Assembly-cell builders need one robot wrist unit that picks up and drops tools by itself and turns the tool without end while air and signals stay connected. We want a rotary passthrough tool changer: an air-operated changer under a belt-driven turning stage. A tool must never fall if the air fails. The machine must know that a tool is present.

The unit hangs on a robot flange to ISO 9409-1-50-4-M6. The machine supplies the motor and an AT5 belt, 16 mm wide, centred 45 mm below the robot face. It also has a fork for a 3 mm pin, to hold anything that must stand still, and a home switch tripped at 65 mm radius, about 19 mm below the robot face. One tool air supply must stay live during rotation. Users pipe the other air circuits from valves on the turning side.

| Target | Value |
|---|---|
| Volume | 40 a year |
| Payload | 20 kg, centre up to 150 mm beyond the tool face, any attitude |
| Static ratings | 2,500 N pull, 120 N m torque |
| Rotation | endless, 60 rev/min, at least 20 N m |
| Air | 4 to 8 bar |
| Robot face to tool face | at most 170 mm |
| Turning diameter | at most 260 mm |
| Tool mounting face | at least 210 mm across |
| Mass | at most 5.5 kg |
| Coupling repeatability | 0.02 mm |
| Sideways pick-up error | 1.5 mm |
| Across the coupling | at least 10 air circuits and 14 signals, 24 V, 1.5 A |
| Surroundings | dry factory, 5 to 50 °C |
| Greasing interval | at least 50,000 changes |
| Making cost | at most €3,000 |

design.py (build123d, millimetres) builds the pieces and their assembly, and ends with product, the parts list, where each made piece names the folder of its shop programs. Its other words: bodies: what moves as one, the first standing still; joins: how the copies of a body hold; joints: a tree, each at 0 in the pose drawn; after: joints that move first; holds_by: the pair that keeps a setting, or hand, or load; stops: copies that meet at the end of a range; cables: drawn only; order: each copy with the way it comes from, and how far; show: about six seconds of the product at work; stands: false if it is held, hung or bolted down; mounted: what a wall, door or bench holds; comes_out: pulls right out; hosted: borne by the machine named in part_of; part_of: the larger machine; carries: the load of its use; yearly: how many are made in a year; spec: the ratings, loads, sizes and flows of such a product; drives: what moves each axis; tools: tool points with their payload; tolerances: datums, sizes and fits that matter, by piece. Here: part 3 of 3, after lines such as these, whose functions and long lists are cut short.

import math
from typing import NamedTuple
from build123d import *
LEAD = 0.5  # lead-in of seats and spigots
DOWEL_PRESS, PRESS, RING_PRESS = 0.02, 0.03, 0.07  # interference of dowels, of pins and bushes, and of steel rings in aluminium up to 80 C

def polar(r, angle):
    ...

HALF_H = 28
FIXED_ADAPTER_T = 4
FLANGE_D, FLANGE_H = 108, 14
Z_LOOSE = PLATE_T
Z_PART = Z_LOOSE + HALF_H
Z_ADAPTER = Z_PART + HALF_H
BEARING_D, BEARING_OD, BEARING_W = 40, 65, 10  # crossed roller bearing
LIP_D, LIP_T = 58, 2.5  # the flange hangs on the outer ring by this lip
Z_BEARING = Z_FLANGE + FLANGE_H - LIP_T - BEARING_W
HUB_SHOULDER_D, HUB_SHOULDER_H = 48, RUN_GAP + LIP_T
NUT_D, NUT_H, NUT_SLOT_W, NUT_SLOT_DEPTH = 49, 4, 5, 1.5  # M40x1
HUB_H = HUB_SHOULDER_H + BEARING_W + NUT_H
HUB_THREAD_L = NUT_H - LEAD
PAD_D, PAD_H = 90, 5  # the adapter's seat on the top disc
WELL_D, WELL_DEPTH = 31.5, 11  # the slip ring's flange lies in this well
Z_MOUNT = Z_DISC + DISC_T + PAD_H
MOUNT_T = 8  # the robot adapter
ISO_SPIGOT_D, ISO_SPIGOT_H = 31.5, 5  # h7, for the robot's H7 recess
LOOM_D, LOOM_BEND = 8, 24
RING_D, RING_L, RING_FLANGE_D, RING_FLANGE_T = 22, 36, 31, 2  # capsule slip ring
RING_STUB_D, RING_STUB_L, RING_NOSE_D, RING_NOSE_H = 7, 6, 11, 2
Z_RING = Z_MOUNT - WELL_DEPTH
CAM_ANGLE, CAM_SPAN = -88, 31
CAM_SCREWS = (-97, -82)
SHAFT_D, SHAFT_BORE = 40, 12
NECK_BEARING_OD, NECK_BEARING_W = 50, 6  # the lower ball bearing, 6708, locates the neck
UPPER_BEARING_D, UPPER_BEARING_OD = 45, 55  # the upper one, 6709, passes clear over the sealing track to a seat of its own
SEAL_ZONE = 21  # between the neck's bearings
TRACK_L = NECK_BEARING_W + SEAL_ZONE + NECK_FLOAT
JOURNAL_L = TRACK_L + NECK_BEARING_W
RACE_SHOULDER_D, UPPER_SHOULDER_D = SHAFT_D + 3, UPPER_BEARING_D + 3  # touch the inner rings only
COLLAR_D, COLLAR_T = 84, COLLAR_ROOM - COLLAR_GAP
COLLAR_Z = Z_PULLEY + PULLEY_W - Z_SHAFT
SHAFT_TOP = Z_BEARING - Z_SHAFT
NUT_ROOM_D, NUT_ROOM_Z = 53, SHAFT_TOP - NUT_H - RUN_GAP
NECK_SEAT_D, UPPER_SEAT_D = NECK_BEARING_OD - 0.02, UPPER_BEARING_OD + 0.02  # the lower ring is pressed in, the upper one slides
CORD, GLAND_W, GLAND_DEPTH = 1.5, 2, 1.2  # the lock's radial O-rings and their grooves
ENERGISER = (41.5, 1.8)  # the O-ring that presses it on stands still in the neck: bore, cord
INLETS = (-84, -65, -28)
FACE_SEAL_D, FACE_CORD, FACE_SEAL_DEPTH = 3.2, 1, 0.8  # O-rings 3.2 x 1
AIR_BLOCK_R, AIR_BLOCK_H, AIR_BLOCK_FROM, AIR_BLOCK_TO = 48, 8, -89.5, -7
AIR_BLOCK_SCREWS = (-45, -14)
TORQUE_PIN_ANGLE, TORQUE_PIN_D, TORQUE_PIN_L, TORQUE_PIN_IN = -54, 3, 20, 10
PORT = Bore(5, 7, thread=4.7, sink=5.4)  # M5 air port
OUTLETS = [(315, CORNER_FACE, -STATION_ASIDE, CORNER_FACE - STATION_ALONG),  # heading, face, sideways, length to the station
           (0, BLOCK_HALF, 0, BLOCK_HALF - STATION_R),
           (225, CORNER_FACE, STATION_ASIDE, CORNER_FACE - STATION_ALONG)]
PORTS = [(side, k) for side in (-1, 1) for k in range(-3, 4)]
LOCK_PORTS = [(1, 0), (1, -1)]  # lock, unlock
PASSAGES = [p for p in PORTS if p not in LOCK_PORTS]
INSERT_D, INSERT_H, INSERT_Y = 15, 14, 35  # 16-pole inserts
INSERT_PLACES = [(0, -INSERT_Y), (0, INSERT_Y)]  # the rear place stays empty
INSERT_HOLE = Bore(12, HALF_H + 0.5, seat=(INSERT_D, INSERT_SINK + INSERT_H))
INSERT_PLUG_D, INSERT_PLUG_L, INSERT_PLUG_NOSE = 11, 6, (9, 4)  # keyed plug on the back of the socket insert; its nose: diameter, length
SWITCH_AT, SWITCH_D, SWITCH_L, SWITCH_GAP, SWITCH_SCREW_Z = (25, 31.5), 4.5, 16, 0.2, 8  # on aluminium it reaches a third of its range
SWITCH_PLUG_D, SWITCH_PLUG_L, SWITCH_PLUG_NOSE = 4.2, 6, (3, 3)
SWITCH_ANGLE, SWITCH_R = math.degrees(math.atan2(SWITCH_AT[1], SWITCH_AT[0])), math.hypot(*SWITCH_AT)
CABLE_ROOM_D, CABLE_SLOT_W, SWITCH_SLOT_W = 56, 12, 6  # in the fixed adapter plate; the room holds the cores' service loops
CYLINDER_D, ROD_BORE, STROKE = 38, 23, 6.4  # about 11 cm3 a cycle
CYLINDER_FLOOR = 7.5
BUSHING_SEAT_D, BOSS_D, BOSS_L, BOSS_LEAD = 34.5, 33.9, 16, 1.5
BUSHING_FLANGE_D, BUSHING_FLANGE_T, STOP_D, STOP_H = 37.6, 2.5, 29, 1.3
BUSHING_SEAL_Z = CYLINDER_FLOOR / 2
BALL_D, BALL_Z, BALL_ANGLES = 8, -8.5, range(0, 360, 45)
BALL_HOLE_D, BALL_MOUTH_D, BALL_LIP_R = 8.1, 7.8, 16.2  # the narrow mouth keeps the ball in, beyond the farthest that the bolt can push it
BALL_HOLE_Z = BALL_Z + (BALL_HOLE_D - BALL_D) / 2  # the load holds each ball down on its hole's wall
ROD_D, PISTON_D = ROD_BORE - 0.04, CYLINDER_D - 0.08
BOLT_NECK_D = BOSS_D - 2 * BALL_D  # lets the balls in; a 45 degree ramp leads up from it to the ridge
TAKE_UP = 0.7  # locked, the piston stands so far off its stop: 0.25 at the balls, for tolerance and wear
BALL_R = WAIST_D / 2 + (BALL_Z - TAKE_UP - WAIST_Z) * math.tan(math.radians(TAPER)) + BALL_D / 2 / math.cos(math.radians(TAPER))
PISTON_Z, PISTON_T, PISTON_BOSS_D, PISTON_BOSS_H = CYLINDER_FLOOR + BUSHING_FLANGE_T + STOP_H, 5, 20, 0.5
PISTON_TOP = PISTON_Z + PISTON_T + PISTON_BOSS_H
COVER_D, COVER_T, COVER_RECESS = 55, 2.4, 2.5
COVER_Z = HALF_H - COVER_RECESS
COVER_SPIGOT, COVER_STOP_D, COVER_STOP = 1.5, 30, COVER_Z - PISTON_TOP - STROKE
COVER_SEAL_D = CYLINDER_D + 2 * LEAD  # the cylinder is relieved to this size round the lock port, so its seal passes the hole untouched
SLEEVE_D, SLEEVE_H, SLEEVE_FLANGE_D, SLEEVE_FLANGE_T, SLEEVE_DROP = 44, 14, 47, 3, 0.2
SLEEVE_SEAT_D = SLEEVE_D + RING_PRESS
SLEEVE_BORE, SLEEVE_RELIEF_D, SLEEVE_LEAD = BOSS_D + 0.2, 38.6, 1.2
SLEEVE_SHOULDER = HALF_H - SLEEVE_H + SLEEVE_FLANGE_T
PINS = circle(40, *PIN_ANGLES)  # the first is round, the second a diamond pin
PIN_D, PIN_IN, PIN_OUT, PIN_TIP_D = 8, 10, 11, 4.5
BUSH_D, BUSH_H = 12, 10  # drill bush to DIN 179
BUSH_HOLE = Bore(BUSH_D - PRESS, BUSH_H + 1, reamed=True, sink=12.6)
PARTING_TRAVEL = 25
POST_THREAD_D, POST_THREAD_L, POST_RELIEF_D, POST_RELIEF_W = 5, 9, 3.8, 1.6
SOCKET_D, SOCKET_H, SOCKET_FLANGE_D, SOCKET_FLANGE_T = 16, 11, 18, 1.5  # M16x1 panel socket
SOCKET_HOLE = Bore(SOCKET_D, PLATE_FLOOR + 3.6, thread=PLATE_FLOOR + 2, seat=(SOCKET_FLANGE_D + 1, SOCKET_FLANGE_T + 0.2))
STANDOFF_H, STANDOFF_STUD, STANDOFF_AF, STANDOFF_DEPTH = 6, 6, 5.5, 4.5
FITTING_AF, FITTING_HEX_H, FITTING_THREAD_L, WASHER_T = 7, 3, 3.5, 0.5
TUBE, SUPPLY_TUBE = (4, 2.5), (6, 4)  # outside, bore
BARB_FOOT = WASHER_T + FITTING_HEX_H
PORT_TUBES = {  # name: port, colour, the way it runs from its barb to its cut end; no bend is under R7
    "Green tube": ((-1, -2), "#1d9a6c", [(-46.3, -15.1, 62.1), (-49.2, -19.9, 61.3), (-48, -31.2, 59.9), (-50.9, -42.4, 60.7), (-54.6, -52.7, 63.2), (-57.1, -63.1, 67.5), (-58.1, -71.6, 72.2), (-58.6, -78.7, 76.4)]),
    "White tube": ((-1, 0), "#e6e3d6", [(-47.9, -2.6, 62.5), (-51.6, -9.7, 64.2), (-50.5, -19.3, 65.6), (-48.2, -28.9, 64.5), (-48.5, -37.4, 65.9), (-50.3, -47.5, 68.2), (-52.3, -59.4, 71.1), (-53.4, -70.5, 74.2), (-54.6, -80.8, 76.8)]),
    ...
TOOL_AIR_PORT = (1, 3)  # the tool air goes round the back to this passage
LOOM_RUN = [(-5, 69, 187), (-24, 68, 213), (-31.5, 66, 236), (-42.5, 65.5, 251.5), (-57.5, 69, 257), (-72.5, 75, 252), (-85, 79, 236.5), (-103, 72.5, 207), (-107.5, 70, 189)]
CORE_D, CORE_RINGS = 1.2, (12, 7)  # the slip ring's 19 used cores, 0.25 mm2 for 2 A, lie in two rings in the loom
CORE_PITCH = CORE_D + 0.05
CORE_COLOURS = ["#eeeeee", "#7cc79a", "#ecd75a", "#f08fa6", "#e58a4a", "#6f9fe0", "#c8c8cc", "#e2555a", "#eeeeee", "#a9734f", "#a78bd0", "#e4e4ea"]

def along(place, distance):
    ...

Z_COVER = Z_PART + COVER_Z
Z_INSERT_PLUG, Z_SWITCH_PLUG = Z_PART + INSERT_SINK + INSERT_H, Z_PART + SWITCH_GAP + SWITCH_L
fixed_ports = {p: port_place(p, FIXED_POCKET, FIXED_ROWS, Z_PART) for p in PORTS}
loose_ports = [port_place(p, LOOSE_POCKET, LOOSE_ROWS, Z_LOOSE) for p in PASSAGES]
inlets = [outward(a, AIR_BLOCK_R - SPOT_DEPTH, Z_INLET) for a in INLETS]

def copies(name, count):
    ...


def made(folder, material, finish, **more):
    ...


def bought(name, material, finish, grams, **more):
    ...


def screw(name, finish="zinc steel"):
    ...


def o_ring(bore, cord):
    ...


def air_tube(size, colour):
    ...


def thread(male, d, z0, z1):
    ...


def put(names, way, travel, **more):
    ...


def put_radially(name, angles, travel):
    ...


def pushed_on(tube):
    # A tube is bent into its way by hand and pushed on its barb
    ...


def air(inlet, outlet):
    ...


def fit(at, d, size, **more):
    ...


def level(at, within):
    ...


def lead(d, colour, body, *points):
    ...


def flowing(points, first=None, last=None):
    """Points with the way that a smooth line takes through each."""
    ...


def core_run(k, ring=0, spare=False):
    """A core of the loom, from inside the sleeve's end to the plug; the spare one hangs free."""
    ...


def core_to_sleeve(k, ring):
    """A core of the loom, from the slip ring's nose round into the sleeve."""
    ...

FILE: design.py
def core_to_insert(column, layer):
    """One of 16 cores that lie 8 wide and 2 high: down the shaft, round the service loop, along the slot and down to the insert's plug."""
    aside, lift = (column - 3.5) * CORE_PITCH, (layer - 0.5) * CORE_PITCH
    x, y = (column // 2 - 1.5) * CORE_PITCH, (layer - 0.5) * (3 if column % 2 else 1) * CORE_PITCH
    z, turn, drop = Z_SLOT + lift, LOOP_R + aside, -INSERT_Y - lift
    return [((x, y, Z_STUB), BELOW), ((aside, lift, Z_SLOT + CORE_BEND), BELOW), ((aside, CORE_BEND, z), REAR),
            ((-LOOP_R, CORE_BEND + turn, z), LEFT), ((-LOOP_R - turn, CORE_BEND, z), FRONT), ((-aside, CORE_BEND - INSERT_Y, z), FRONT),
            ((-aside, drop, Z_SLOT - CORE_BEND), BELOW), ((-aside, drop, Z_INSERT_PLUG + INSERT_PLUG_L), BELOW)]


def core_to_switch(k):
    """One of 3 cores side by side: down the shaft, round a service loop and along their slot to the switch's plug."""
    aside, front, way = (k - 1) * CORE_PITCH, -2.5 * CORE_PITCH, (*polar(1, SWITCH_ANGLE), 0)
    y, turn, across = front - CORE_BEND, LOOP_R - aside, Vector(*polar(aside, SWITCH_ANGLE + 90))
    return [((aside, front, Z_STUB), BELOW), ((aside, front, Z_SLOT + CORE_BEND), BELOW), ((aside, y, Z_SLOT), FRONT), ((LOOP_R, y - turn, Z_SLOT), RIGHT),
            ((LOOP_R + turn, y, Z_SLOT), REAR), ((1.4 * LOOP_R - aside, 1.3 * LOOP_R, Z_SLOT), REAR), (Vector(*polar(CABLE_ROOM_D / 2, SWITCH_ANGLE), Z_SLOT) + across, way),
            (Vector(*polar(SWITCH_R - CORE_BEND, SWITCH_ANGLE), Z_SLOT) + across, way), (Vector(*SWITCH_AT, Z_SLOT - CORE_BEND) + across, BELOW),
            (Vector(*SWITCH_AT, Z_SWITCH_PLUG + SWITCH_PLUG_L) + across, BELOW)]


ABOVE, BELOW, LEFT, RIGHT, FRONT, REAR = (0, 0, 1), (0, 0, -1), (-1, 0, 0), (1, 0, 0), (0, -1, 0), (0, 1, 0)
ALUMINIUM, CASE_STEEL = "aluminium 6061-T6", "case-hardening steel 16MnCr5"
OLIVE, BEIGE, BLACK, AMBER = "#8d8673 anodised aluminium", "#cdbfa5 anodised aluminium", "#2e2c33 anodised aluminium", "#cfcb9a"
MAIN_BEARING = "crossed roller bearing 40 x 65 x 10, split inner ring, 10.6 kN"
NECK_BEARING = "thin section bearing 6708, 40 x 50 x 6, radial, 2.2 kN"
UPPER_BEARING = "thin section bearing 6709, 45 x 55 x 6, radial, 2.3 kN"
SLIP_RING = "capsule slip ring 22 mm, 20 ways, 60 V, 2 A"
FITTING_THREAD = [thread(True, PORT.d, 0, -FITTING_THREAD_L)]
LONG_DOWEL = bought("hardened dowel pin 5 m6 x 20, steel, ISO 8734", "hardened steel, 60 HRC", "ground steel", 3.1)
SHORT_DOWEL = bought("hardened dowel pin 5 m6 x 16, steel, ISO 8734", "hardened steel, 60 HRC", "ground steel", 2.5)
FACE_O_RING = o_ring(FACE_SEAL_D, FACE_CORD)
BALLS = copies("Ball", len(BALL_ANGLES))
FIXED_BARBS, LOOSE_FITTINGS = copies("Fixed half barb", len(PORTS)), copies("Loose half fitting", len(PASSAGES))
INNER_RINGS = ["Neck bearing inner ring-1", "Upper neck bearing inner ring-1"]
FACE_SEALS = copies("Face seal", len(PASSAGES))
UNLOCK_TRAVEL, BALL_TRAVEL = STROKE - TAKE_UP, BALL_R - (BOLT_NECK_D + BALL_D) / 2
BALLS_IN, BALLS_OUT = ({f"ball {k + 1}": at for k in range(len(BALLS))} for at in (BALL_TRAVEL, 0))
PISTON_AREA = math.pi * CYLINDER_D**2 / 4
PISTON = ["Piston-1", "Piston seal-1", "Rod seal-1"]
UNLOCKED = {**{copy: [0, 0, UNLOCK_TRAVEL] for copy in PISTON},
            **{copy: [*polar(-BALL_TRAVEL, a), 0] for copy, a in zip(BALLS, BALL_ANGLES)}}
Z_STUB, Z_SLOT = Z_RING - RING_L - RING_STUB_L, Z_ADAPTER + FIXED_ADAPTER_T / 2
CORE_BEND, LOOP_R = 5, 10
NOSE_BEND, SLEEVE_START = WELL_DEPTH - RING_FLANGE_T - RING_NOSE_H, 14
LOCK_CHAIN = 0.02  # plus or minus, on each of the four heights between the balls and the sleeve's cone; with ball holes and bolt, 0.12 in all
STACK = 0.05  # plus or minus, on the heights that set the collar's gap, the neck's float and the piston's stroke

product = {
    "name": "Rotary passthrough tool changer",
    "yearly": 40,
    "pieces": {
        "Top disc": made("top_disc", ALUMINIUM, "aluminium", threads=[thread(True, BEARING_D, -HUB_H, HUB_THREAD_L - HUB_H)]),
        "Robot adapter": made("robot_adapter", ALUMINIUM, "aluminium"),
        "Bearing nut": made("bearing_nut", "steel C45", "blackened steel", threads=[thread(False, BEARING_D, 0, NUT_H)]),
        "Flange": made("flange", ALUMINIUM, OLIVE),
        "Cam": made("cam", "stainless steel 303", "stainless steel"),
        "Pulley": made("pulley", ALUMINIUM, "aluminium"),
        "Hollow shaft": made("hollow_shaft", "stainless steel 420", "stainless steel"),
        "Neck": made("neck", ALUMINIUM, OLIVE),
        "Air block": made("air_block", ALUMINIUM, OLIVE),
        "Block": made("block", ALUMINIUM, BEIGE),
        "Side plate": made("side_plate", ALUMINIUM, "aluminium"),
        "Fixed adapter plate": made("fixed_adapter_plate", ALUMINIUM, BLACK),
        "Fixed housing": made("fixed_housing", ALUMINIUM, BLACK),
        "Cylinder cover": made("cylinder_cover", ALUMINIUM, "aluminium"),
        "Ball bushing": made("ball_bushing", CASE_STEEL, "ground steel"),
        "Piston": made("piston", CASE_STEEL, "ground steel"),
        "Locating pin": made("locating_pin", CASE_STEEL, "ground steel"),
        "Diamond pin": made("diamond_pin", CASE_STEEL, "ground steel"),
        "Loose housing": made("loose_housing", ALUMINIUM, BLACK),
        "Clamping sleeve": made("clamping_sleeve", CASE_STEEL, "ground steel"),
        "Loose adapter plate": made("loose_adapter_plate", ALUMINIUM, BLACK),
        "Tool plate": made("tool_plate", ALUMINIUM, "#8b8987 anodised aluminium"),
        "Post": made("post", "alloy steel 42CrMo4", "nickel", threads=[thread(True, POST_THREAD_D, -POST_RELIEF_W, -POST_THREAD_L)]),
        "Tag plate": made("tag_plate", "acetal (POM)", "white plastic"),
        "Main bearing inner ring": bought(MAIN_BEARING, "bearing steel", "ground steel", 67.3),
        "Main bearing outer ring": bought(MAIN_BEARING, "bearing steel", "ground steel", 92.7),
        "Neck bearing outer ring": bought(NECK_BEARING, "bearing steel", "ground steel", 11),
        "Neck bearing inner ring": bought(NECK_BEARING, "bearing steel", "ground steel", 12),
        "Upper neck bearing outer ring": bought(UPPER_BEARING, "bearing steel", "ground steel", 12),
        "Upper neck bearing inner ring": bought(UPPER_BEARING, "bearing steel", "ground steel", 13),
        "Slip ring stator": bought(SLIP_RING, "PC", "black plastic", 26),
        "Slip ring rotor": bought(SLIP_RING, "PC", "black plastic", 0.8),
        "Slip ring drive sleeve": bought("rubber hose 6.4 x 12.7, cut 4 long", "rubber NBR", "black rubber", 0.4),
        "Loom grip": bought("rubber hose 8 x 12, cut 16 long", "rubber NBR", "black rubber", 1.2),
        "Machine plug": bought("circular cable plug, 20 poles, keyed, 60 V, 2 A", "PA6", "black plastic", 22),
        "Socket insert": bought("connector insert 15 mm, 16 gilded contact cups, keyed socket at the back, 6 A", "PBT-GF30", "black plastic", 5),
        "Insert plug": bought("crimp plug 11 mm, 16 poles, keyed, 60 V, 2 A", "PA6", "white plastic", 1.5),

        "Pin insert": bought("connector insert 15 mm, 16 gilded spring contact pins, 1.5 mm travel, 6 A", "PBT-GF30", "black plastic", 6),
        "Tool socket": bought("circular panel socket M16x1, 16 poles, keyed, 60 V, 2 A", "brass", "nickel", 10, threads=[thread(True, SOCKET_D, 0, SOCKET_H - SOCKET_FLANGE_T)]),
        "Presence switch": bought("inductive proximity switch 4.5 mm, 24 V, PNP, 3 poles, flush, range 1.5 mm", "stainless steel", "stainless steel", 2),
        "Switch plug": bought("crimp plug 4.2 mm, 3 poles, keyed, 60 V, 2 A", "PA6", "black plastic", 0.2),
        "Ball": {"bought": f"BALL {BALL_D}"},
        "Locating bush": bought("drill bush DIN 179 A 8 x 12 x 10, hardened", "hardened steel, 60 HRC", "ground steel", 4.9),
        "Fixed half dowel": LONG_DOWEL,
        "Loose half dowel": LONG_DOWEL,
        "Shaft dowel": SHORT_DOWEL,
        "Pulley dowel": SHORT_DOWEL,
        "Adapter dowel": bought("hardened dowel pin 6 m6 x 16, steel, ISO 8734", "hardened steel, 60 HRC", "ground steel", 3.5),
        "Robot pin": bought("hardened dowel pin 6 m6 x 12, steel, ISO 8734", "hardened steel, 60 HRC", "ground steel", 2.6),
        "Torque pin": bought("hardened dowel pin 3 m6 x 20, steel, ISO 8734", "hardened steel, 60 HRC", "ground steel", 1.1),
        "Robot screw, thread lock": {**screw("ISO4762 M6x14"), "hosted": True},
        "Adapter screw, thread lock": screw("ISO4762 M5x12"),
        "Slip ring screw": screw("ISO4762 M2x6"),
        "Cam screw, thread lock": screw("ISO4762 M2.5x10"),
        "Cam washer": screw("ISO7089 M2.5"),
        "Collar screw, thread lock": screw("ISO4762 M3x10"),
        "Pulley screw, thread lock": screw("ISO4762 M3x16"),
        "Air block screw, thread lock": screw("ISO4762 M3x12"),
        "Shaft screw, thread lock": screw("ISO4762 M5x12"),
        "Fixed half screw, thread lock": screw("ISO4762 M5x30"),
        "Insert clamp screw, thread lock": screw("ISO4762 M2.5x6"),
        "Side plate screw, thread lock": screw("ISO10642 M4x12"),
        "Cover screw, thread lock": screw("ISO10642 M3x8"),
        "Tool plate screw, thread lock": screw("ISO10642 M5x20"),
        "Tag screw, thread lock": screw("ISO7380 M3x5"),
        "Set screw, thread lock": screw("ISO4026 M3x6"),
        "Insert set screw, thread lock": screw("ISO4026 M3x8"),
        "Riser plug": screw("ISO4026 M3x3"),
        "Standoff": bought("hexagon spacer M3 x 6 with stud 6, 5.5 across flats, brass", "brass", "nickel", 1.4,
                           threads=[thread(True, 3, 0, -STANDOFF_STUD), thread(False, 3, STANDOFF_H, STANDOFF_H - STANDOFF_DEPTH)]),
        "Swivel seal": bought("rotary glide ring 40 x 41.8 x 2.1, carbon-filled PTFE, 10 bar", "PTFE", "dark grey plastic", 0.5, flexible=True),
        "Swivel seal O-ring": o_ring(*ENERGISER),
        "Piston seal": o_ring(CYLINDER_D - 2 * CORD, CORD),
        "Rod seal": o_ring(ROD_BORE - 2 * CORD, CORD),
        "Bushing seal": o_ring(BUSHING_SEAT_D - 2 * CORD, CORD),
        "Cover seal": o_ring(COVER_SEAL_D, FACE_CORD),
        "Face seal": bought("rubber port bushing for tool changers, 2.8 x 5.3 x 5.6", "rubber NBR", "black rubber", 0.1),
        "Inlet seal": FACE_O_RING,
        "Shaft foot seal": FACE_O_RING,
        "Sealing ring": bought("sealing ring M5, 5.1 x 8 x 0.5", "PA6", "white plastic", 0.02),
        "Fixed half barb": bought("barbed fitting M5 for 4 mm tube, with gasket", "brass", "nickel", 1.8, threads=FITTING_THREAD),
        "Loose half fitting": bought("round push-in fitting M5 for 4 mm tube, inner hexagon 2.5, with gasket, 10 bar", "brass", "nickel", 2.7, threads=FITTING_THREAD),
        "Outlet barb": bought("barbed fitting M5 for 4 mm tube", "brass", "nickel", 1.8, threads=FITTING_THREAD),
        "Supply barb": bought("barbed fitting M5 for 6 mm tube, with gasket", "brass", "nickel", 2, threads=FITTING_THREAD),
        "Banjo fitting": bought("barbed banjo elbow M5 for 4 mm tube, slotted screw", "brass", "nickel", 5, threads=FITTING_THREAD),
        "Unlock supply tube": air_tube(SUPPLY_TUBE, AMBER),
        "Lock supply tube": air_tube(SUPPLY_TUBE, AMBER),
        "Unlock tube": air_tube(TUBE, "#26272a"),
        "Lock tube": air_tube(TUBE, "#55575c"),
        "Tool air tube": air_tube(TUBE, AMBER),
        **{name: air_tube(TUBE, colour) for name, (_, colour, _) in PORT_TUBES.items()},
        "Type label": bought("self-adhesive foil label 21 x 18", "PET", "#d8d6cf plastic", 0.05, flexible=True),
    },
    "bodies": {
        "stator": ["Top disc-1"],
        "rotor": ["Flange-1", "Main bearing outer ring-1", "Slip ring rotor-1", "Slip ring drive sleeve-1", "Cam-1", *copies("Cam washer", 2), *copies("Cam screw, thread lock", 2),
                  "Hollow shaft-1", *copies("Collar screw, thread lock", 8), "Pulley-1", *copies("Pulley dowel", 2), *copies("Pulley screw, thread lock", 4), *INNER_RINGS,
                  "Block-1", *copies("Shaft foot seal", 3), *copies("Shaft dowel", 3), *copies("Shaft screw, thread lock", 5), *copies("Sealing ring", 3), *copies("Banjo fitting", 2), "Outlet barb-1",
                  "Side plate-1", *copies("Side plate screw, thread lock", 2), "Fixed adapter plate-1", "Fixed housing-1", *copies("Fixed half dowel", 2), *copies("Fixed half screw, thread lock", 4),
                  "Ball bushing-1", "Bushing seal-1", "Cylinder cover-1", "Cover seal-1", *copies("Cover screw, thread lock", 4), "Locating pin-1", "Diamond pin-1", *FACE_SEALS,
                  "Socket insert-1", "Insert plug-1", "Insert clamp screw, thread lock-1", "Presence switch-1", "Switch plug-1", "Set screw, thread lock-1", *FIXED_BARBS,
                  "Unlock tube-1", "Lock tube-1", "Tool air tube-1", *[f"{name}-1" for name in PORT_TUBES]],
        "piston": PISTON,
        **{f"ball {k + 1}": [copy] for k, copy in enumerate(BALLS)},
        "tool": ["Loose housing-1", "Clamping sleeve-1", *copies("Locating bush", 2), "Pin insert-1", "Insert set screw, thread lock-1", *LOOSE_FITTINGS, "Type label-1", "Loose adapter plate-1",
                 *copies("Loose half dowel", 2), "Tool plate-1", *copies("Tool plate screw, thread lock", 4), "Tool socket-1", *copies("Post", 4), *copies("Standoff", 2), "Tag plate-1", *copies("Tag screw, thread lock", 2)],
    },
    "joins": [
        ["Ball bushing-1", "Fixed housing-1", "press"],
        ["Clamping sleeve-1", "Loose housing-1", "press"],
        ["Torque pin-1", "Air block-1", "press"],
        *[[copy, "Robot adapter-1", "press"] for copy in ("Robot pin-1", *copies("Adapter dowel", 2))],
        *[[copy, "Pulley-1", "press"] for copy in copies("Pulley dowel", 2)],
        *[[copy, "Block-1", "press"] for copy in copies("Shaft dowel", 3)],
        ["Insert plug-1", "Socket insert-1", "press"],
        ["Switch plug-1", "Presence switch-1", "press"],
        ["Slip ring drive sleeve-1", "Slip ring rotor-1", "press"],
        ["Slip ring drive sleeve-1", "Hollow shaft-1", "press"],
        ["Type label-1", "Loose housing-1", "glue"],
        # Anaerobic thread lock; on the riser plugs it is also the seal.
        ["Bearing nut-1", "Top disc-1", "glue"],
        *[[copy, "Tool plate-1", "glue"] for copy in copies("Post", 4) + copies("Standoff", 2)],
        *[[copy, "Neck-1", "glue"] for copy in copies("Riser plug", 2)],
        *[[copy, "Hollow shaft-1", "press"] for copy in INNER_RINGS],  # a light push on js6
        ["Neck bearing outer ring-1", "Neck-1", "press"],
        *[[copy, "Fixed housing-1", "press"] for copy in ("Locating pin-1", "Diamond pin-1", *copies("Fixed half dowel", 2), *FACE_SEALS)],
        *[[copy, "Loose housing-1", "press"] for copy in copies("Locating bush", 2) + copies("Loose half dowel", 2)],
        *[[f"{name}-1", FIXED_BARBS[PORTS.index(port)], "press"] for name, (port, _, _) in PORT_TUBES.items()],
        ["Lock tube-1", FIXED_BARBS[PORTS.index(LOCK_PORTS[0])], "press"],
        ["Lock tube-1", "Banjo fitting-2", "press"],
        ["Unlock tube-1", FIXED_BARBS[PORTS.index(LOCK_PORTS[1])], "press"],
        ["Unlock tube-1", "Banjo fitting-1", "press"],
        ["Tool air tube-1", "Outlet barb-1", "press"],
        ["Tool air tube-1", FIXED_BARBS[PORTS.index(TOOL_AIR_PORT)], "press"],
        ["Unlock supply tube-1", "Supply barb-1", "press"],
        ["Lock supply tube-1", "Supply barb-2", "press"],
    ],
    "joints": [
        {"name": "rotation", "type": "hinge", "on": "stator", "moves": "rotor", "at": [0, 0, Z_BEARING + BEARING_W / 2], "axis": [0, 0, 1]},
        # 0 is where the taper wedges the balls; with no tool on, the piston runs 0.7 further, on to the bushing
        {"name": "unlock", "type": "slide", "on": "rotor", "moves": "piston", "at": [0, 0, Z_PART + PISTON_Z], "axis": [0, 0, 1], "range": [0, UNLOCK_TRAVEL]},
        # The balls lie loose in their holes: the bolt pushes them out under the sleeve's cone, and with the bolt drawn back the cone pushes them in.
        *[{"name": f"ball {k + 1}", "type": "slide", "on": "rotor", "moves": f"ball {k + 1}", "at": [*polar(BALL_R, a), Z_PART + BALL_Z], "axis": [*polar(-1, a), 0],
           "range": [0, BALL_TRAVEL], "after": {"unlock": UNLOCK_TRAVEL}} for k, a in enumerate(BALL_ANGLES)],
        # The pins guide the last 6 mm; beyond them the machine's rack holds the tool, and it is the wrist that moves
        {"name": "coupling", "type": "slide", "on": "rotor", "moves": "tool", "at": [0, 0, Z_PART], "axis": [0, 0, -1], "range": [0, PARTING_TRAVEL],
         "after": {"unlock": UNLOCK_TRAVEL, **BALLS_IN}, "comes_out": True, "holds_by": ["Clamping sleeve-1", BALLS[0]]},
    ],
    "stops": [
        {"joint": "unlock", "at": 0, "between": ["Piston-1", BALLS[0]]},
        {"joint": "unlock", "at": UNLOCK_TRAVEL, "between": ["Piston-1", "Cylinder cover-1"]},
        *[{"joint": f"ball {k + 1}", "at": at, "between": [copy, other]} for k, copy in enumerate(BALLS) for at, other in ((0, "Clamping sleeve-1"), (BALL_TRAVEL, "Piston-1"))],
        {"joint": "coupling", "at": 0, "between": ["Loose housing-1", "Fixed housing-1"]},
    ],
    # The rotation is a bare axis: its belt, guard, motor, brake and encoder belong to the machine.
    # The cylinder's forces are those of the locking stroke at 6 and 8 bar; its rod side unlocks with 430 and 575 N
    "drives": [{"joint": "unlock", "by": ["Fixed housing-1", "Piston-1"], "rated": round(0.6 * PISTON_AREA), "peak": round(0.8 * PISTON_AREA), "speed": 60}],
    "tools": [{"on": "Tool plate-1", "at": [0, 0, 0], "payload_kg": 20}],
    # Supplies, all from the machine, whose stop circuit cuts the belt motor and leaves the lock air on:
    #   24 V DC, fused there at the slip ring's 2 A a way: machine plug, loom, slip ring, 16 of its own cores, insert plug, socket insert, pin insert, tool lead, tool socket (16 ways).
    #   24 V DC, 10 mA: machine plug, loom, slip ring, 3 of its cores, switch plug, presence switch (supply, return, PNP output to the machine's input).
    #   Air, 4 to 8 bar: inlet 1 unlocks, inlet 2 locks, inlet 3 is tool air; each passes the swivel, the shaft and the block.
    #   Tool air goes on through one passage of the changer to the tool, whose own valves are switched over the 16 ways.
    # The service loops let insert and switch be drawn out of the parting face and unplugged there; nothing is spliced.
    "cables": [
        *[lead(CORE_D, f"{CORE_COLOURS[k]} plastic", "stator", *core_to_sleeve(k, ring)) for ring, count in enumerate(CORE_RINGS) for k in range(count)],
        lead(LOOM_D, "black rubber", "stator", ((0, SLEEVE_START, Z_MOUNT), REAR), ((0, PAD_D / 2, Z_MOUNT), REAR),
             *flowing([(0, PAD_D / 2 + LOOM_BEND, Z_MOUNT + LOOM_BEND), *LOOM_RUN], first=ABOVE)),
        *[lead(CORE_D, f"{CORE_COLOURS[k]} plastic", "stator", *core_run(k, ring)) for ring, count in enumerate(CORE_RINGS) for k in range(count)],
        lead(1.8, "#bcd8c2 plastic", "stator", *core_run(0.5, spare=True)),
        *[lead(CORE_D, f"{CORE_COLOURS[column]} plastic", "rotor", *core_to_insert(column, layer)) for layer in range(2) for column in range(8)],
        *[lead(CORE_D, f"{CORE_COLOURS[-k - 1]} plastic", "rotor", *core_to_switch(k)) for k in range(3)],
        lead(6, "grey plastic", "tool", ((*INSERT_PLACES[0], Z_PART - INSERT_HOLE.seat[1]), BELOW), ((*INSERT_PLACES[0], SOCKET_HOLE.seat[1] + SOCKET_H - SOCKET_FLANGE_T), BELOW)),
    ],
    "order": [
        {"put": ["Flange-1"]},
        put(["Main bearing outer ring-1", "Main bearing inner ring-1"], BELOW, 20),
        put("Top disc-1", ABOVE, 30),
        put("Bearing nut-1", BELOW, 15),
        put("Hollow shaft-1", BELOW, 20),
        put(copies("Collar screw, thread lock", 8), BELOW, 20),  # 0.8 N m, as the flange's lip bears their pull
        {"group": "pulley", "steps": [{"put": ["Pulley-1"]}, put(copies("Pulley dowel", 2), ABOVE, 20)]},
        put("@pulley", BELOW, 45),
        put(copies("Pulley screw, thread lock", 4), BELOW, 30),
        put(["Upper neck bearing outer ring-1", "Upper neck bearing inner ring-1"], BELOW, 45),  # pressed by its inner ring
        {"group": "swivel", "steps": [
            {"put": ["Neck-1"]},
            put(copies("Swivel seal O-ring", 4)[:2], BELOW, 25),
            put(copies("Swivel seal O-ring", 4)[2:], ABOVE, 25),
            put(copies("Swivel seal", 4)[:2], BELOW, 25),  # folded in, and sized with a mandrel
            put(copies("Swivel seal", 4)[2:], ABOVE, 25),
            put(copies("Riser plug", 2), BELOW, 10)]},
        put("@swivel", BELOW, 45),
        put(["Neck bearing outer ring-1", "Neck bearing inner ring-1"], BELOW, 15),  # pressed by both rings at once
        {"group": "block", "steps": [{"put": ["Block-1"]}, put(copies("Shaft dowel", 3), ABOVE, 20), put(copies("Shaft foot seal", 3), ABOVE, 10)]},
        put("@block", BELOW, 20),
        put(copies("Shaft screw, thread lock", 5), BELOW, 25),
        *put_radially("Inlet seal", INLETS, 30),
        {"group": "air block", "steps": [{"put": ["Air block-1"]}, *put_radially("Supply barb", INLETS, 10), *put_radially("Torque pin", [TORQUE_PIN_ANGLE], 12)]},
        put("@air block", (*polar(1, (AIR_BLOCK_FROM + AIR_BLOCK_TO) / 2), 0), 40),
        *put_radially("Air block screw, thread lock", AIR_BLOCK_SCREWS, 30),
        {"group": "slip ring", "steps": [{"put": ["Slip ring stator-1", "Slip ring rotor-1"]}, put("Slip ring drive sleeve-1", BELOW, 10)]},
        put("@slip ring", ABOVE, 60),
        put(copies("Slip ring screw", 3), ABOVE, 20),
        put("Loom grip-1", ABOVE, 15),
        put("Machine plug-1", RIGHT, 20),
        *put_radially("Cam", [CAM_ANGLE], 15),
        *put_radially("Cam washer", CAM_SCREWS, 15),
        *put_radially("Cam screw, thread lock", CAM_SCREWS, 20),
        *put_radially("Sealing ring", [o[0] for o in OUTLETS], 10),
        *put_radially("Banjo fitting", [o[0] for o in OUTLETS[:2]], 12),
        *put_radially("Outlet barb", [OUTLETS[2][0]], 12),
        {"group": "fixed half", "steps": [
            {"put": ["Fixed housing-1"]},
            {"group": "bushing", "steps": [{"put": ["Ball bushing-1"]}, put("Bushing seal-1", BELOW, 25)]},
            put("@bushing", ABOVE, 50),
            *[{"put": [copy], "path": [[*polar(-BALL_R, a), 0], [0, 0, 45]]} for copy, a in zip(BALLS, BALL_ANGLES)],  # in MoS2 grease, as are bolt and sleeve cone
            {"group": "piston", "steps": [{"put": ["Piston-1"]}, put("Rod seal-1", BELOW, 22), put("Piston seal-1", ABOVE, 8)]},
            put("@piston", ABOVE, 50),
            put("Cover seal-1", ABOVE, 10),
            put("Cylinder cover-1", ABOVE, 12),
            put(copies("Cover screw, thread lock", 4), ABOVE, 15),
            put(["Locating pin-1", "Diamond pin-1"], BELOW, 20),
            put(FACE_SEALS, BELOW, 20),
            put(FIXED_BARBS[:7], LEFT, 30),
            put(FIXED_BARBS[7:], RIGHT, 30),
            put(copies("Fixed half dowel", 2), ABOVE, 15),
            put("Fixed adapter plate-1", ABOVE, 20)]},
        put("@fixed half", BELOW, 45),
        put(copies("Fixed half screw, thread lock", 4), BELOW, 60),
        # Both plugs hang out of the parting face on their service loops, are plugged there, and go back in with their part.
        {"group": "insert", "steps": [{"put": ["Socket insert-1"]}, put("Insert plug-1", ABOVE, 10)]},
        put("@insert", BELOW, 35),
        put("Insert clamp screw, thread lock-1", FRONT, 15),
        {"group": "switch", "steps": [{"put": ["Presence switch-1"]}, put("Switch plug-1", ABOVE, 10)]},
        put("@switch", BELOW, 35),
        put("Set screw, thread lock-1", (*polar(1, SWITCH_ANGLE), 0), 15),
        *[pushed_on(name) for name in PORT_TUBES],
        put("Side plate-1", LEFT, 30),
        put(copies("Side plate screw, thread lock", 2), LEFT, 20),
        *[pushed_on(name) for name in ("Lock tube", "Unlock tube", "Tool air tube", "Lock supply tube", "Unlock supply tube")],
        # The adapter is screwed to the robot first; then the unit is offered up to it on its dowels.
        {"group": "adapter", "steps": [{"put": ["Robot adapter-1"]}, put("Robot pin-1", ABOVE, 15), put(copies("Adapter dowel", 2), BELOW, 15),
                                       put(copies("Robot screw, thread lock", 4), BELOW, 25)]},
        put("@adapter", ABOVE, 20),
        put(copies("Adapter screw, thread lock", 4), ABOVE, 20),
        {"group": "tool", "steps": [
            {"put": ["Loose housing-1"]},
            put("Clamping sleeve-1", BELOW, 35),
            put(copies("Locating bush", 2), ABOVE, 15),
            put(LOOSE_FITTINGS[:7], LEFT, 25),
            put(LOOSE_FITTINGS[7:], RIGHT, 25),
            put(copies("Loose half dowel", 2), BELOW, 15),
            put("Loose adapter plate-1", BELOW, 20),
            put("Tool plate-1", BELOW, 20),
            put(copies("Tool plate screw, thread lock", 4), BELOW, 25),
            put("Tool socket-1", BELOW, 15),
            put("Pin insert-1", ABOVE, 20),
            put("Insert set screw, thread lock-1", FRONT, 15),
            put("Type label-1", FRONT, 10),
            put(copies("Post", 4), ABOVE, 15),
            put(copies("Standoff", 2), ABOVE, 12),
            put("Tag plate-1", ABOVE, 10),
            put(copies("Tag screw, thread lock", 2), ABOVE, 10)]},
        put("@tool", BELOW, 40, aside=UNLOCKED),
    ],
    "show": [
        {"move": {"rotation": -180}, "seconds": 1.5},
        {"move": {"unlock": UNLOCK_TRAVEL}, "seconds": 0.4},
        {"move": {"coupling": BALL_TRAVEL, **BALLS_IN}, "seconds": 0.3},
        {"move": {"coupling": PARTING_TRAVEL}, "seconds": 0.8},
        {"move": {"coupling": 0}, "seconds": 1},
        {"move": {"unlock": UNLOCK_TRAVEL - BALL_TRAVEL, **BALLS_OUT}, "seconds": 0.2},
        {"move": {"unlock": 0}, "seconds": 0.3},
        {"move": {"rotation": 0}, "seconds": 1.5},
    ],
    "stands": False,
    "mounted": ["Robot adapter-1", "Torque pin-1"],  # the fork only keeps the pin, and with it the neck, from turning
    "part_of": "handling robot",
    "tolerances": {
        "Fixed housing": {"general": "ISO 2768-mK", "datums": [[0, BUSHING_SEAT_D / 2 + 4, 0], [0, 0, BUSHING_SEAL_Z]],
                          "features": [fit((0, 0, BUSHING_SEAL_Z), BUSHING_SEAT_D, "H7"), fit((0, 0, HALF_H / 2), CYLINDER_D, "H8", ra=0.8),
                                       level((0, CYLINDER_D / 2 - LEAD, CYLINDER_FLOOR), LOCK_CHAIN), level((0, COVER_D / 2 - 2, COVER_Z), STACK),
                                       *[fit((*at, PIN_IN / 2), PIN_D, "H7", position=0.02) for at in PINS],
                                       fit((*INSERT_PLACES[0], INSERT_H / 2), INSERT_D, "H11", position=0.1)]},
        "Loose housing": {"general": "ISO 2768-mK", "datums": [[0, SLEEVE_D / 2 + 3, HALF_H], [0, 0, HALF_H - 5]],
                          "features": [fit((0, 0, HALF_H - 5), SLEEVE_D, "H7"), level((0, SLEEVE_FLANGE_D / 2 - LEAD, SLEEVE_SHOULDER), LOCK_CHAIN),
                                       *[fit((*at, HALF_H - BUSH_H / 2), BUSH_HOLE.d, "H7", position=0.02) for at in PINS],
                                       fit((*INSERT_PLACES[0], HALF_H - 4), INSERT_D, "H11", position=0.1)]},
        "Ball bushing": {"general": "ISO 2768-fH", "datums": [[0, BUSHING_SEAT_D / 2 + 0.8, CYLINDER_FLOOR], [0, 0, BALL_Z / 4]],
                         "features": [fit((0, 0, BUSHING_SEAL_Z + 2), BUSHING_SEAT_D + RING_PRESS, "js6"), fit((0, 0, BALL_Z / 4), ROD_BORE, "H7", ra=0.4),
                                      *[fit((*polar(BALL_R, a), BALL_HOLE_Z), BALL_HOLE_D, "H9", position=2 * LOCK_CHAIN) for a in BALL_ANGLES]]},
        # The sleeve's cone is ground, and gauged over three balls: its height from the flange holds to LOCK_CHAIN.
        "Clamping sleeve": {"general": "ISO 2768-fH", "datums": [[0, SLEEVE_D / 2 + 0.8, SLEEVE_SHOULDER - HALF_H], [0, SLEEVE_SEAT_D / 2, -5]],
                            "features": [fit((0, 0, -5), SLEEVE_SEAT_D, "js6"), fit((0, 0, -3), SLEEVE_BORE, "H8")]},
        # Ridge, waist and taper are ground with the rod, by one formed wheel; gauged over two rollers, the taper's height holds to STACK.
        "Piston": {"general": "ISO 2768-fH", "datums": [[0, STOP_D / 2 - 1, PISTON_Z], [0, ROD_D / 2, PISTON_Z / 2]],
                   "features": [fit((0, 0, PISTON_Z / 2), ROD_D, "js6", ra=0.4), level((0, 0, PISTON_TOP), STACK)]},
        "Cylinder cover": {"general": "ISO 2768-mK", "datums": [[0, COVER_D / 2 - 2, 0]], "features": [level((0, 0, -COVER_STOP), STACK)]},
        "Flange": {"general": "ISO 2768-mK", "datums": [[0, BEARING_OD / 2 + 12, 0], [0, 0, BEARING_W / 2]],
                   "features": [fit((0, 0, BEARING_W / 2), BEARING_OD, "H7"), level((0, LIP_D / 2 + 2, FLANGE_H - LIP_T), STACK)]},
        "Top disc": {"general": "ISO 2768-mK", "features": [fit((0, 0, -HUB_SHOULDER_H - BEARING_W / 2), BEARING_D, "h6")]},
        "Robot adapter": {"general": "ISO 2768-mK", "features": [fit((0, 0, MOUNT_T + ISO_SPIGOT_H / 2), ISO_SPIGOT_D, "h7")]},
        "Hollow shaft": {"general": "ISO 2768-mK", "datums": [[0, -SHAFT_D / 2 + 2, 0], [0, SHAFT_D / 2, TRACK_L / 2]],
                         "features": [fit((0, 0, TRACK_L / 2), SHAFT_D, "js6", ra=0.2), fit((0, 0, TRACK_L + 3), UPPER_BEARING_D, "js6"),
                                      level((0, UPPER_SHOULDER_D / 2 - LEAD, JOURNAL_L), STACK), level((0, COLLAR_D / 2 - 2, COLLAR_Z + COLLAR_T), STACK / 2),
                                      level((0, NUT_ROOM_D / 2 + 3, SHAFT_TOP), STACK / 2)]},
        "Neck": {"general": "ISO 2768-mK", "datums": [[0, NECK_BEARING_OD / 2 - 1, NECK_BEARING_W], [0, 0, 3]],
                 "features": [fit((0, 0, 3), NECK_SEAT_D, "JS7"), fit((0, 0, TRACK_L + 3), UPPER_SEAT_D, "JS7"),
                              level((0, UPPER_BEARING_OD / 2 - 1, NECK_BEARING_W + SEAL_ZONE), STACK)]},
        "together": [["Pulley", "Hollow shaft"], ["Block", "Hollow shaft"], ["Robot adapter", "Top disc"]],
    },
    "carries": [{"on": ["Tool plate-1"], "newtons": 200}],
    "spec": {
        "grams": 4500,
        "volts": 24,
        "mates": [["Robot adapter-1", "PCD 50"]],
        "loads": [{"on": "Loose housing-1", "newtons": 2500, "way": [0, 0, -1], "at": [0, 0, Z_LOOSE]}, {"in": "Fixed housing-1", "bar": 8},
                  {"joint": "rotation", "newton_metres": 120}],  # the changer's static rating; an AT5 belt 16 wide gives about 30
        "flows": [air(along(inlets[0], BARB_FOOT), (*polar(STOP_D / 2 + 2, 0), Z_PART + PISTON_Z - STOP_H / 2)),
                  air(along(inlets[1], BARB_FOOT), (0, 0, Z_COVER - COVER_STOP - STROKE / 2)),
                  air(along(inlets[2], BARB_FOOT), along(loose_ports[PASSAGES.index(TOOL_AIR_PORT)], BARB_FOOT)),
                  *[air(along(fixed_ports[port], BARB_FOOT), along(place, BARB_FOOT)) for port, place in zip(PASSAGES, loose_ports)]],
    },
}
